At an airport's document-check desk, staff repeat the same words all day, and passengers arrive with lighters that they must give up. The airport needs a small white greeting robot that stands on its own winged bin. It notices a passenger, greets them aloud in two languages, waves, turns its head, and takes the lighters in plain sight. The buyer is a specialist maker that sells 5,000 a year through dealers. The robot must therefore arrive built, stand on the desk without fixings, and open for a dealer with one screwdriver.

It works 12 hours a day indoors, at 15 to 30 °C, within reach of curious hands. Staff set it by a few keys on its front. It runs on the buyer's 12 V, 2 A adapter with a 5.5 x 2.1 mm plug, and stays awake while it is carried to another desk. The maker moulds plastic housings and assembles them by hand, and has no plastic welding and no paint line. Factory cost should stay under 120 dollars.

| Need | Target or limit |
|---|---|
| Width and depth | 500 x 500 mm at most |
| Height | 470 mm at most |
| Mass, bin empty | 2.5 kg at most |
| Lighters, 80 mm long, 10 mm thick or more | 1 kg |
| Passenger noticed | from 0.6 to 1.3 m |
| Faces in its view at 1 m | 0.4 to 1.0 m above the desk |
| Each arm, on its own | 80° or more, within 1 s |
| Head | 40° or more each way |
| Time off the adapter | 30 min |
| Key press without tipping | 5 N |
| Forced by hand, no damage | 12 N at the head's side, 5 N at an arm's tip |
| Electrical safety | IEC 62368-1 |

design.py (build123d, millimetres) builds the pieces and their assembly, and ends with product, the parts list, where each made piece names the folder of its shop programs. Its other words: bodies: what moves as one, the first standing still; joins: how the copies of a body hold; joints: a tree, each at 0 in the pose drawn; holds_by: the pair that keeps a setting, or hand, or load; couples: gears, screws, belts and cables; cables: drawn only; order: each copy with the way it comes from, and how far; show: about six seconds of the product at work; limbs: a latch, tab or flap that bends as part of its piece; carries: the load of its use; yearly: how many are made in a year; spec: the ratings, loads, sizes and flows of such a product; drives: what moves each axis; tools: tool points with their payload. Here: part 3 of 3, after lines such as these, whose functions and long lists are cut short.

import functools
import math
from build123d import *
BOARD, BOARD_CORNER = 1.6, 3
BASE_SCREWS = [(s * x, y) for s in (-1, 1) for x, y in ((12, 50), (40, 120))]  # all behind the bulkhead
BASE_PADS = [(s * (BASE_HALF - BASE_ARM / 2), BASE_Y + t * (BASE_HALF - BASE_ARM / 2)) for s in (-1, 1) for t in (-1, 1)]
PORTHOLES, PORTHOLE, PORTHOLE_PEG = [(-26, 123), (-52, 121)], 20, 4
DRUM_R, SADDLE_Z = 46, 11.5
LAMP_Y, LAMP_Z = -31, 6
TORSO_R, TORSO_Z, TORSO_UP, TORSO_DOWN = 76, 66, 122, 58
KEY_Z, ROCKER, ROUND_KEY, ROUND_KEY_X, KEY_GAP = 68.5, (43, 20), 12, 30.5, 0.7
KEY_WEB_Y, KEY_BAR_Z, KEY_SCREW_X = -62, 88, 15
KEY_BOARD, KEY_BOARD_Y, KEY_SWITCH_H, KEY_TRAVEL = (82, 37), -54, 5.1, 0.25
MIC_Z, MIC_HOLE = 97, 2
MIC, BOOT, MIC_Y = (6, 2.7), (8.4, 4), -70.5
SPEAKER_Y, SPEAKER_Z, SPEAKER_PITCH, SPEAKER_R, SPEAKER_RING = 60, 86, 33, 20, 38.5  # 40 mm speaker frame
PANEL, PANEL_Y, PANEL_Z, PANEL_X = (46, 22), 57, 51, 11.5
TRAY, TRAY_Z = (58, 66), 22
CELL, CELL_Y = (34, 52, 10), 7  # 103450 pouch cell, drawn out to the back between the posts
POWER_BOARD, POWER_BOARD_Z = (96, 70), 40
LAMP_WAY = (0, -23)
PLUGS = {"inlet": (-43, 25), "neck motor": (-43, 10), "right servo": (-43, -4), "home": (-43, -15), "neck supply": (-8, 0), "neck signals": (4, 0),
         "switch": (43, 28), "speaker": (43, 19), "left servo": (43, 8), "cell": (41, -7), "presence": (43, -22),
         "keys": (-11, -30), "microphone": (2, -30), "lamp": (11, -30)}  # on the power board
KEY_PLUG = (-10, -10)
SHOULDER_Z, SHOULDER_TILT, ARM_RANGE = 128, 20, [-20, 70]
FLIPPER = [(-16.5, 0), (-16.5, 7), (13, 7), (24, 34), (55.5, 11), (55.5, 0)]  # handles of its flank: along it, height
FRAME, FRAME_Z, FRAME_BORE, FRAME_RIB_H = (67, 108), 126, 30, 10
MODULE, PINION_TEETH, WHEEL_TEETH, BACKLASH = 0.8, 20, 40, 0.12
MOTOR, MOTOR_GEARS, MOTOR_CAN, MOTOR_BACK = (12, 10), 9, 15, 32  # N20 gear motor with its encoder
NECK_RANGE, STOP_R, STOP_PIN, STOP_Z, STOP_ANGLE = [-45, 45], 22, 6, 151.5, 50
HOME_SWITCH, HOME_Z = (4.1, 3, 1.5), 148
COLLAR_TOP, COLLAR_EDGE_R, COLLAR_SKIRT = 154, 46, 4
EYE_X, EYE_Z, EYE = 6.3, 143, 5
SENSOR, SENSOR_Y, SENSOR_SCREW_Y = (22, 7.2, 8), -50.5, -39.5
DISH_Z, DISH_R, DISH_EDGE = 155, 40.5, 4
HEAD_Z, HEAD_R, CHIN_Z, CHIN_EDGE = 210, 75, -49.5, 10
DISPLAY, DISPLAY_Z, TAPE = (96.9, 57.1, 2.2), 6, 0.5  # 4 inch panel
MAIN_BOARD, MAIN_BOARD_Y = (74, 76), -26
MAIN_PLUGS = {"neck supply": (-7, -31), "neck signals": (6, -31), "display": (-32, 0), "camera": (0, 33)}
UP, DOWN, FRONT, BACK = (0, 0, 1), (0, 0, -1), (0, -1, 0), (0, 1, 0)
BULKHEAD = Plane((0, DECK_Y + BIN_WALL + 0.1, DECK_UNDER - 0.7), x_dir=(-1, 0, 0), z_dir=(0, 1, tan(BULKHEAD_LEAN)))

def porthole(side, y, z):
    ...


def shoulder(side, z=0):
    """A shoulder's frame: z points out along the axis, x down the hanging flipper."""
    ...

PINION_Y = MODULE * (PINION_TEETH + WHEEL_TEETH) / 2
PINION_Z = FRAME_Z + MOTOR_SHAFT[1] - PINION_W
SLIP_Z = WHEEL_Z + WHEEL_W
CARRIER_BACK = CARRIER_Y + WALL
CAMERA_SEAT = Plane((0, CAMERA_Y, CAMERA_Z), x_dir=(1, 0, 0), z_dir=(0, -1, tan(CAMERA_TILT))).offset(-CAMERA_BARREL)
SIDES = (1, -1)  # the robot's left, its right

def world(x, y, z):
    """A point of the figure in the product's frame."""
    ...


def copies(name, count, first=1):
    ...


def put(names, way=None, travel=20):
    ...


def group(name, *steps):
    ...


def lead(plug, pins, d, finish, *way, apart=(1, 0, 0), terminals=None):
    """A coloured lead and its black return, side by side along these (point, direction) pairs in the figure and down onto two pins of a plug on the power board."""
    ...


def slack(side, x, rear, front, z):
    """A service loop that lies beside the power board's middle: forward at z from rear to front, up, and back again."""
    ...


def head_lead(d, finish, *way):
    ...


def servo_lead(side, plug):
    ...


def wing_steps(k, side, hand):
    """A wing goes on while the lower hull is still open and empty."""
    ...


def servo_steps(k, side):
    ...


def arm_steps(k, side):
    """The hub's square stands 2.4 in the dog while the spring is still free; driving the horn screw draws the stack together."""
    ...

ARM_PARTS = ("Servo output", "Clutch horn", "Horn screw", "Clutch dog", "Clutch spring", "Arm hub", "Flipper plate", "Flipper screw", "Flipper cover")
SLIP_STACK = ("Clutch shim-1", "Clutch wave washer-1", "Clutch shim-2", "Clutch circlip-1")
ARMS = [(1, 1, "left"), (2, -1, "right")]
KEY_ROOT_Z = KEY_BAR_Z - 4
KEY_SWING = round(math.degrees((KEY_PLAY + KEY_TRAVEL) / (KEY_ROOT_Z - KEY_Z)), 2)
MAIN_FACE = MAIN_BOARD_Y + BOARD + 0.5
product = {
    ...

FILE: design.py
    "bodies": {
        "base": ["Lower hull-1"],
        **{f"{hand} arm": [f"{name}-{k}" for name in ARM_PARTS] for k, side, hand in ARMS},  # forced, the dog lifts and slips over the horn
        "pinion": ["Neck motor shaft-1", "Neck pinion-1"],
        "wheel": ["Neck wheel-1"],
        "head": ["Neck spindle-1", "Home magnet-1", "Neck dish-1", "Head front-1", "Head rear-1", "Front strip-1", "Rear strip-1", "Visor-1", "Visor rim-1", "Display carrier-1",
                 "Display gasket-1", "Display-1", "Camera-1", "Main board-1", *copies("Bearing inner ring", 2), *copies("Ear", 2), *copies("Dish screw", 3),
                 *copies("Neck screw", 2), *copies("Head screw", 4), *copies("Carrier screw", 4), *copies("Main board screw", 4), *SLIP_STACK],
    },
    "joins": [
        ["Clear nose-1", "Lower hull-1", "glue"], ["Clear nose-1", "Upper hull-1", "glue"],
        *[[name, "Upper hull-1", "glue"] for name in copies("Porthole", 4)],
        *[[name, "Base frame-1", "glue"] for name in copies("Pad", len(BASE_PADS))],  # self-adhesive
        *[[name, "Sole-1", "press"] for name in copies("Insert", 4)],  # knurled and melted in
        ["Lamp window-1", "Feet-1", "glue"], ["Tongue-1", "Lamp window-1", "glue"], ["Lamp-1", "Sole-1", "glue"],
        ["Microphone boot-1", "Torso front-1", "press"], ["Microphone-1", "Microphone boot-1", "press"],
        ["Power switch-1", "Torso rear-1", "snap"], ["Home switch-1", "Drive frame-1", "glue"],
        ["Cell-1", "Tray-1", "glue"],  # a stretch-release tape that is pulled out to change the cell
        ["Neck pinion-1", "Neck motor shaft-1", "glue"],  # the flat drives; retaining compound keeps it on
        ["Home magnet-1", "Neck dish-1", "glue"],
        *[[name, "Collar-1", "press"] for name in copies("Bearing outer ring", 2)],
        *[[name, "Neck spindle-1", "press"] for name in copies("Bearing inner ring", 2)],
        ["Visor-1", "Head front-1", "glue"], ["Visor rim-1", "Visor-1", "glue"], ["Camera-1", "Head front-1", "glue"],
        ["Front strip-1", "Head front-1", "glue"], ["Rear strip-1", "Head rear-1", "glue"],
        ["Display gasket-1", "Display carrier-1", "glue"], ["Display-1", "Display gasket-1", "glue"],  # the gasket is adhesive on both faces
    ],
    "joints": [
        *[{"name": f"{hand} shoulder", "type": "hinge", "on": "base", "moves": f"{hand} arm", "at": world(*shoulder(side).origin),
           "axis": list(shoulder(side).z_dir * -side), "range": ARM_RANGE} for k, side, hand in ARMS],
        {"name": "neck", "type": "hinge", "on": "base", "moves": "wheel", "at": world(0, 0, COLLAR_TOP), "axis": UP, "range": NECK_RANGE},
        # The head rides with the wheel; forced, it slips on it until the dish's pin meets an end of the collar's slot
        {"name": "neck clutch", "type": "hinge", "on": "wheel", "moves": "head", "at": world(0, 0, SLIP_Z), "axis": UP, "range": [-STOP_ANGLE, STOP_ANGLE], "holds_by": ["Neck wheel-1", "Neck spindle-1"]},
        {"name": "neck pinion", "type": "hinge", "on": "base", "moves": "pinion", "at": world(0, PINION_Y, PINION_Z), "axis": UP},
    ],
    "couples": [{"follows": "neck pinion", "drive": "neck", "ratio": -WHEEL_TEETH / PINION_TEETH, "between": ["Neck pinion-1", "Neck wheel-1"]}],
    "drives": [
        *[{"joint": f"{hand} shoulder", "by": [f"Servo case-{k}", f"Servo output-{k}"], "rated": 0.05, "peak": 0.07, "speed": 120} for k, side, hand in ARMS],  # the clutch lets go at the peak
        # On 5 V the motor gives its steady 0.045 N m at 34 rpm, and 0.08 N m at the driver's limit of 0.2 A; the gears double that and lose a tenth
        {"joint": "neck", "by": ["Neck motor-1", "Neck motor shaft-1"], "rated": 0.08, "peak": 0.14, "speed": 90},
    ],
    # A key's stem meets its switch after 0.25 and presses it in by 0.25; the cap then has sunk 0.4 in its gap of 0.7. The rocker also twists on its arm to pick the left or right switch
    "limbs": [{"name": f"{name} key", "of": "Key pad-1", "box": [[x - wide / 2 - 1, -TORSO_R - 1, KEY_Z - ROCKER[1] / 2 - 1], [x + wide / 2 + 1, KEY_BOARD_Y, KEY_ROOT_Z]],
               "at": world(x, KEY_WEB_Y - 0.6, KEY_ROOT_Z), "axis": [1, 0, 0], "range": [0, KEY_SWING]}
              for name, x, wide in (("left", ROUND_KEY_X, ROUND_KEY), ("rocker", 0, ROCKER[0]), ("right", -ROUND_KEY_X, ROUND_KEY))],
    "tools": [{"on": f"Flipper cover-{k}", "at": world(*shoulder(side).from_local_coords((FLIPPER[-1][0] - 1, 0, 3))), "payload_kg": 0} for k, side, hand in ARMS],
    "carries": [{"on": ["Lower hull-1"], "newtons": 10}],
    # Rails: 12 V 2 A from an outside adapter through the socket (2 A), a resettable fuse and a series diode, which blocks a reversed plug and any back-feed.
    #   A 5 A step-down converter makes 5.3 V for the charger (0.2 A) and, through a diode, the 4.9 V system rail. That rail's peak is 3 A: servos 1.4, neck 0.2,
    #   head 0.55, sound 0.7, logic and lamp 0.15. With the charger and the converter's loss the adapter then gives 1.7 A.
    #   Without the adapter a step-up converter holds the rail at 4.7 V, 1.2 A from the fused 3.7 V cell; the controller then moves one axis at a time, between words.
    #   The power switch starts the step-down converter and closes a MOSFET behind the cell; it carries no load, and off it stops both feeds and the charger.
    #   Power board: 3.3 V 0.1 A. Main board: 3.3 V 0.5 A by a step-down converter, 25.6 V 20 mA for the backlight, 2.8 and 1.2 V for the camera, a quiet 3 V for the microphone.
    # Servos: 4.9 V, 0.7 A stalled, pulses from the motor controller, a three-wire lead each on a 2.54 mm header; their potentiometers are inside.
    # Neck motor: 4.9 V by an H-bridge limited to 0.2 A; its encoder, on 3.3 V, shares the six-wire lead. Home switch, presence sensor and keys: 3.3 V, inputs of the motor controller, a lead each.
    # Speaker: class D amplifier on the power board. Lamp: an output of the motor controller. Microphone: a pair of its own by the power board and the neck harness to the main board.
    # Display and camera: ribbons to the main board, which takes supply, serial line and sound through the ten-wire neck harness. No brake, fan or stop button.
    # But for the two servos, no two leads have the same plug. The back's three leads are 150 long or more, and are plugged with the back held 100 off.
    "cables": [
        {"d": 4, "finish": "black rubber", "through": [
            ["base", world(*PLUGS["neck supply"], POWER_BOARD_Z + BOARD + 0.5), UP], ["base", world(0, -7, 82), UP], ["base", world(0, 0, FRAME_Z - 4), UP],
            ["head", world(0, 0, DISH_Z + 6), UP], ["head", world(0, -2, HEAD_Z - 37), (0, -0.25, 1)],
            ["head", world(-MAIN_PLUGS["neck supply"][0], MAIN_FACE, HEAD_Z + DISPLAY_Z + MAIN_PLUGS["neck supply"][1]), FRONT]]},
        *servo_lead(1, "left servo"), *servo_lead(-1, "right servo"),
        *lead("neck motor", (3.75, -3.75), 1, "blue plastic", ((-MOTOR[0] / 2, PINION_Y, FRAME_Z - MOTOR_GEARS - MOTOR_CAN - 2.5), (-1, 0, 0)), ((-38, 11, 84), (-0.5, -0.2, -1)), apart=(0, 1, 0)),
        *lead("speaker", (-1, 1), 1.4, "red plastic", ((18.3, SPEAKER_Y - 8.5, SPEAKER_Z), (1, 0, 0)), *slack(1, 40, 42, -18, 84), apart=(0.7, 0, 0.7), terminals=(0, 0, 3)),
        *lead("inlet", (1.25, -1.25), 1.6, "red plastic", ((-PANEL_X, PANEL_Y - 13, PANEL_Z), FRONT), *slack(-1, 24, 28, -14, 62), terminals=(2, 0, 0)),
        *lead("switch", (-0.75, 0.75), 1, "red plastic", ((PANEL_X, PANEL_Y - 19, PANEL_Z), FRONT), *slack(1, 20, 24, -14, 62), terminals=(0, 0, 3.5)),
        *lead("cell", (-3.96, 3.96), 1.7, "red plastic", ((CELL[0] / 2, -13, TRAY_Z + 7), (1, 0, 0)), ((44, -10, 33), (1, 0, 0.4)), ((56, -8, 48), UP), ((48.5, -7, 62), (-1, 0, 0)), apart=(0, -1.5, 0)),
        *lead("keys", (-5, 5), 1.4, "grey plastic", ((KEY_PLUG[0], KEY_BOARD_Y + BOARD + 0.5, KEY_Z + KEY_PLUG[1]), BACK), ((KEY_PLUG[0], -38, 60), BACK), apart=(-5, 0, 0)),
        *lead("microphone", (-0.5, 0.5), 0.8, "grey plastic", ((0, MIC_Y + BOOT[1] - 0.2, MIC_Z), BACK), ((2, -45, MIC_Z - 3), (0, 1, -0.5))),
        *lead("presence", (-2, 0), 1.2, "grey plastic", ((7, SENSOR_Y + SENSOR[1], EYE_Z - 2), BACK), ((4, -34, FRAME_Z), DOWN), ((26, -34, 90), (0.5, 0.2, -1))),
        *lead("home", (-1.5, 0), 1, "grey plastic", ((0, -STOP_R - HOME_SWITCH[1] / 2, HOME_Z + 0.7), FRONT), ((-1, -30, HOME_Z - 7), DOWN), ((-4, -34, FRAME_Z), DOWN), ((-22, -30, 90), (-0.5, 0.3, -1))),
        *lead("lamp", (-0.625, 0.625), 1, "grey plastic", ((0, LAMP_Y + 4, LAMP_Z), BACK), ((0, LAMP_WAY[1] + 2, SADDLE_Z), UP), ((*LAMP_WAY, TRAY_Z + 1), UP), ((3, -41, 42), UP), ((10, -36, 59), BACK)),
        head_lead(0.3, "orange plastic", ((DISPLAY[0] / 2, CARRIER_BACK + 1.6, DISPLAY_Z), (1, 0, 0)), ((DISPLAY[0] / 2 + 5, -28, DISPLAY_Z), BACK),
                  ((MAIN_BOARD[0] / 2 + 6, MAIN_FACE + 0.5, DISPLAY_Z), (-1, 0, 0)), ((-MAIN_PLUGS["display"][0], MAIN_FACE, DISPLAY_Z), (-1, 0, 0))),
        head_lead(0.3, "orange plastic", (CAMERA_SEAT.offset(-3).origin, BACK), ((0, MAIN_FACE + 0.5, 47), DOWN), ((0, MAIN_FACE, DISPLAY_Z + MAIN_PLUGS["camera"][1]), DOWN)),
    ],
    "order": [
        put("Lower hull-1"), *[step for k, side, hand in ARMS for step in wing_steps(k, side, hand)], put("Bulkhead-1", BULKHEAD.y_dir, 140), put("Deck-1", UP, 30),
        group("upper hull", put("Upper hull-1"), *[put(name, porthole(side, y, z).z_dir) for name, (side, (y, z)) in zip(copies("Porthole", 4), [(s, p) for s in SIDES for p in PORTHOLES])]),
        put("@upper hull", UP, 60), put(copies("Hull screw", 4), DOWN, 100), put("Clear nose-1", FRONT, 90),
        put("Base frame-1", DOWN), put(copies("Base screw", len(BASE_SCREWS)), DOWN), put(copies("Pad", len(BASE_PADS)), DOWN),
        group("dish", put("Neck dish-1"), put("Home magnet-1", UP)),
        group("spindle", put("Neck spindle-1"), put("Neck wheel-1", DOWN), *[put(name, DOWN) for name in SLIP_STACK]),
        group("neck", put("Collar-1"), {"put": ["Presence sensor-1"], "path": [[0, 4.5, 0], [0, 0, -25]]}, put("Sensor screw-1", DOWN),
              put(["Bearing outer ring-1", "Bearing inner ring-1"], DOWN), put(["Bearing outer ring-2", "Bearing inner ring-2"], UP), put("@spindle", DOWN, 30)),
        group("drive", put("Drive frame-1"), *servo_steps(1, 1), *servo_steps(2, -1),
              put(["Neck motor-1", "Neck motor shaft-1"], DOWN, 30), put(copies("Motor screw", 2), UP, 30), put("Neck pinion-1", UP, 25), put("Home switch-1", UP, 25),
              put("@neck", UP, 30), put(copies("Collar screw", 4), UP), put("@dish", UP), put(copies("Dish screw", 3), UP),
              *arm_steps(1, 1), *arm_steps(2, -1)),
        group("tray", put("Tray-1"), put("Power board-1", UP), put(copies("Power board screw", 4), UP)),
        group("microphone", put("Microphone boot-1"), put("Microphone-1", BACK)),
        group("back", put("Torso rear-1"), put("Speaker-1", FRONT, 90), put(copies("Speaker screw", 4), FRONT, 80),
              put("Power socket-1", BACK, 40), put("Socket nut-1", FRONT, 70), put("Power switch-1", BACK, 45)),

        group("screen", put("Display carrier-1"), put("Display gasket-1", BACK), put("Display-1", BACK)),
        group("face", put("Head front-1"), put("Visor-1", FRONT, 45), put("Visor rim-1", FRONT, 45), put("Front strip-1", UP, 30), put("Camera-1", BACK, 50), put("@screen", BACK, 75),
              put(copies("Carrier screw", 4), BACK, 50), put("Main board-1", BACK, 35), put(copies("Main board screw", 4), BACK, 40)),
        group("hood", put("Head rear-1"), put("Rear strip-1", UP, 30)),
        group("sole", put("Sole-1"), put(copies("Insert", 4), DOWN), put("Lamp-1", UP)),
        group("figure", put("Torso front-1"), put("Key pad-1", BACK, 85), put(copies("Key pad screw", 2), BACK, 80), put("@microphone", BACK, 80),
              put("Key board-1", BACK, 60), put(copies("Key board screw", 4), BACK, 70), put("@tray", BACK, 45), put(copies("Tray screw", 2), BACK, 80),
              put("Feet-1", DOWN, 30), put(copies("Feet screw", 4), DOWN), put("Lamp window-1", DOWN), put("@sole", DOWN), put(copies("Sole screw", 4), DOWN), put("Tongue-1", FRONT, 35),
              put("@drive", BACK, 70), put(copies("Frame screw", 2), BACK, 120), put("Cell-1", BACK, 60), put("@back", BACK, 80), put(copies("Torso screw", 4), BACK, 90),
              put("@face", FRONT, 55), put(copies("Neck screw", 2), BACK, 80), put(copies("Ear", 2), BACK, 30), put("@hood", BACK, 60), put(copies("Head screw", 4), BACK, 90)),
        put("@figure", UP, 60), put(copies("Mount screw", 4), DOWN, 140),
    ],
    "show": [
        {"light": True, "seconds": 0.4},
        {"move": {"neck": 30}, "seconds": 0.8},
        {"move": {"left shoulder": 70, "right shoulder": 70, "neck": 0}, "seconds": 0.8},
        {"move": {"left shoulder": -20, "right shoulder": 50, "neck": -30}, "seconds": 0.8},
        {"move": {"left shoulder": 70, "right shoulder": -20, "neck": -15}, "seconds": 0.8},
        {"move": {"left shoulder": 10, "right shoulder": 70, "neck": 15}, "seconds": 0.8},
        {"move": {"left shoulder": 70, "right shoulder": 70, "neck": 0}, "seconds": 0.7},
        {"move": {"left shoulder": 0, "right shoulder": 0}, "seconds": 0.8},
    ],
    "spec": {"grams": 2350, "volts": 12, "watts": 24},
}
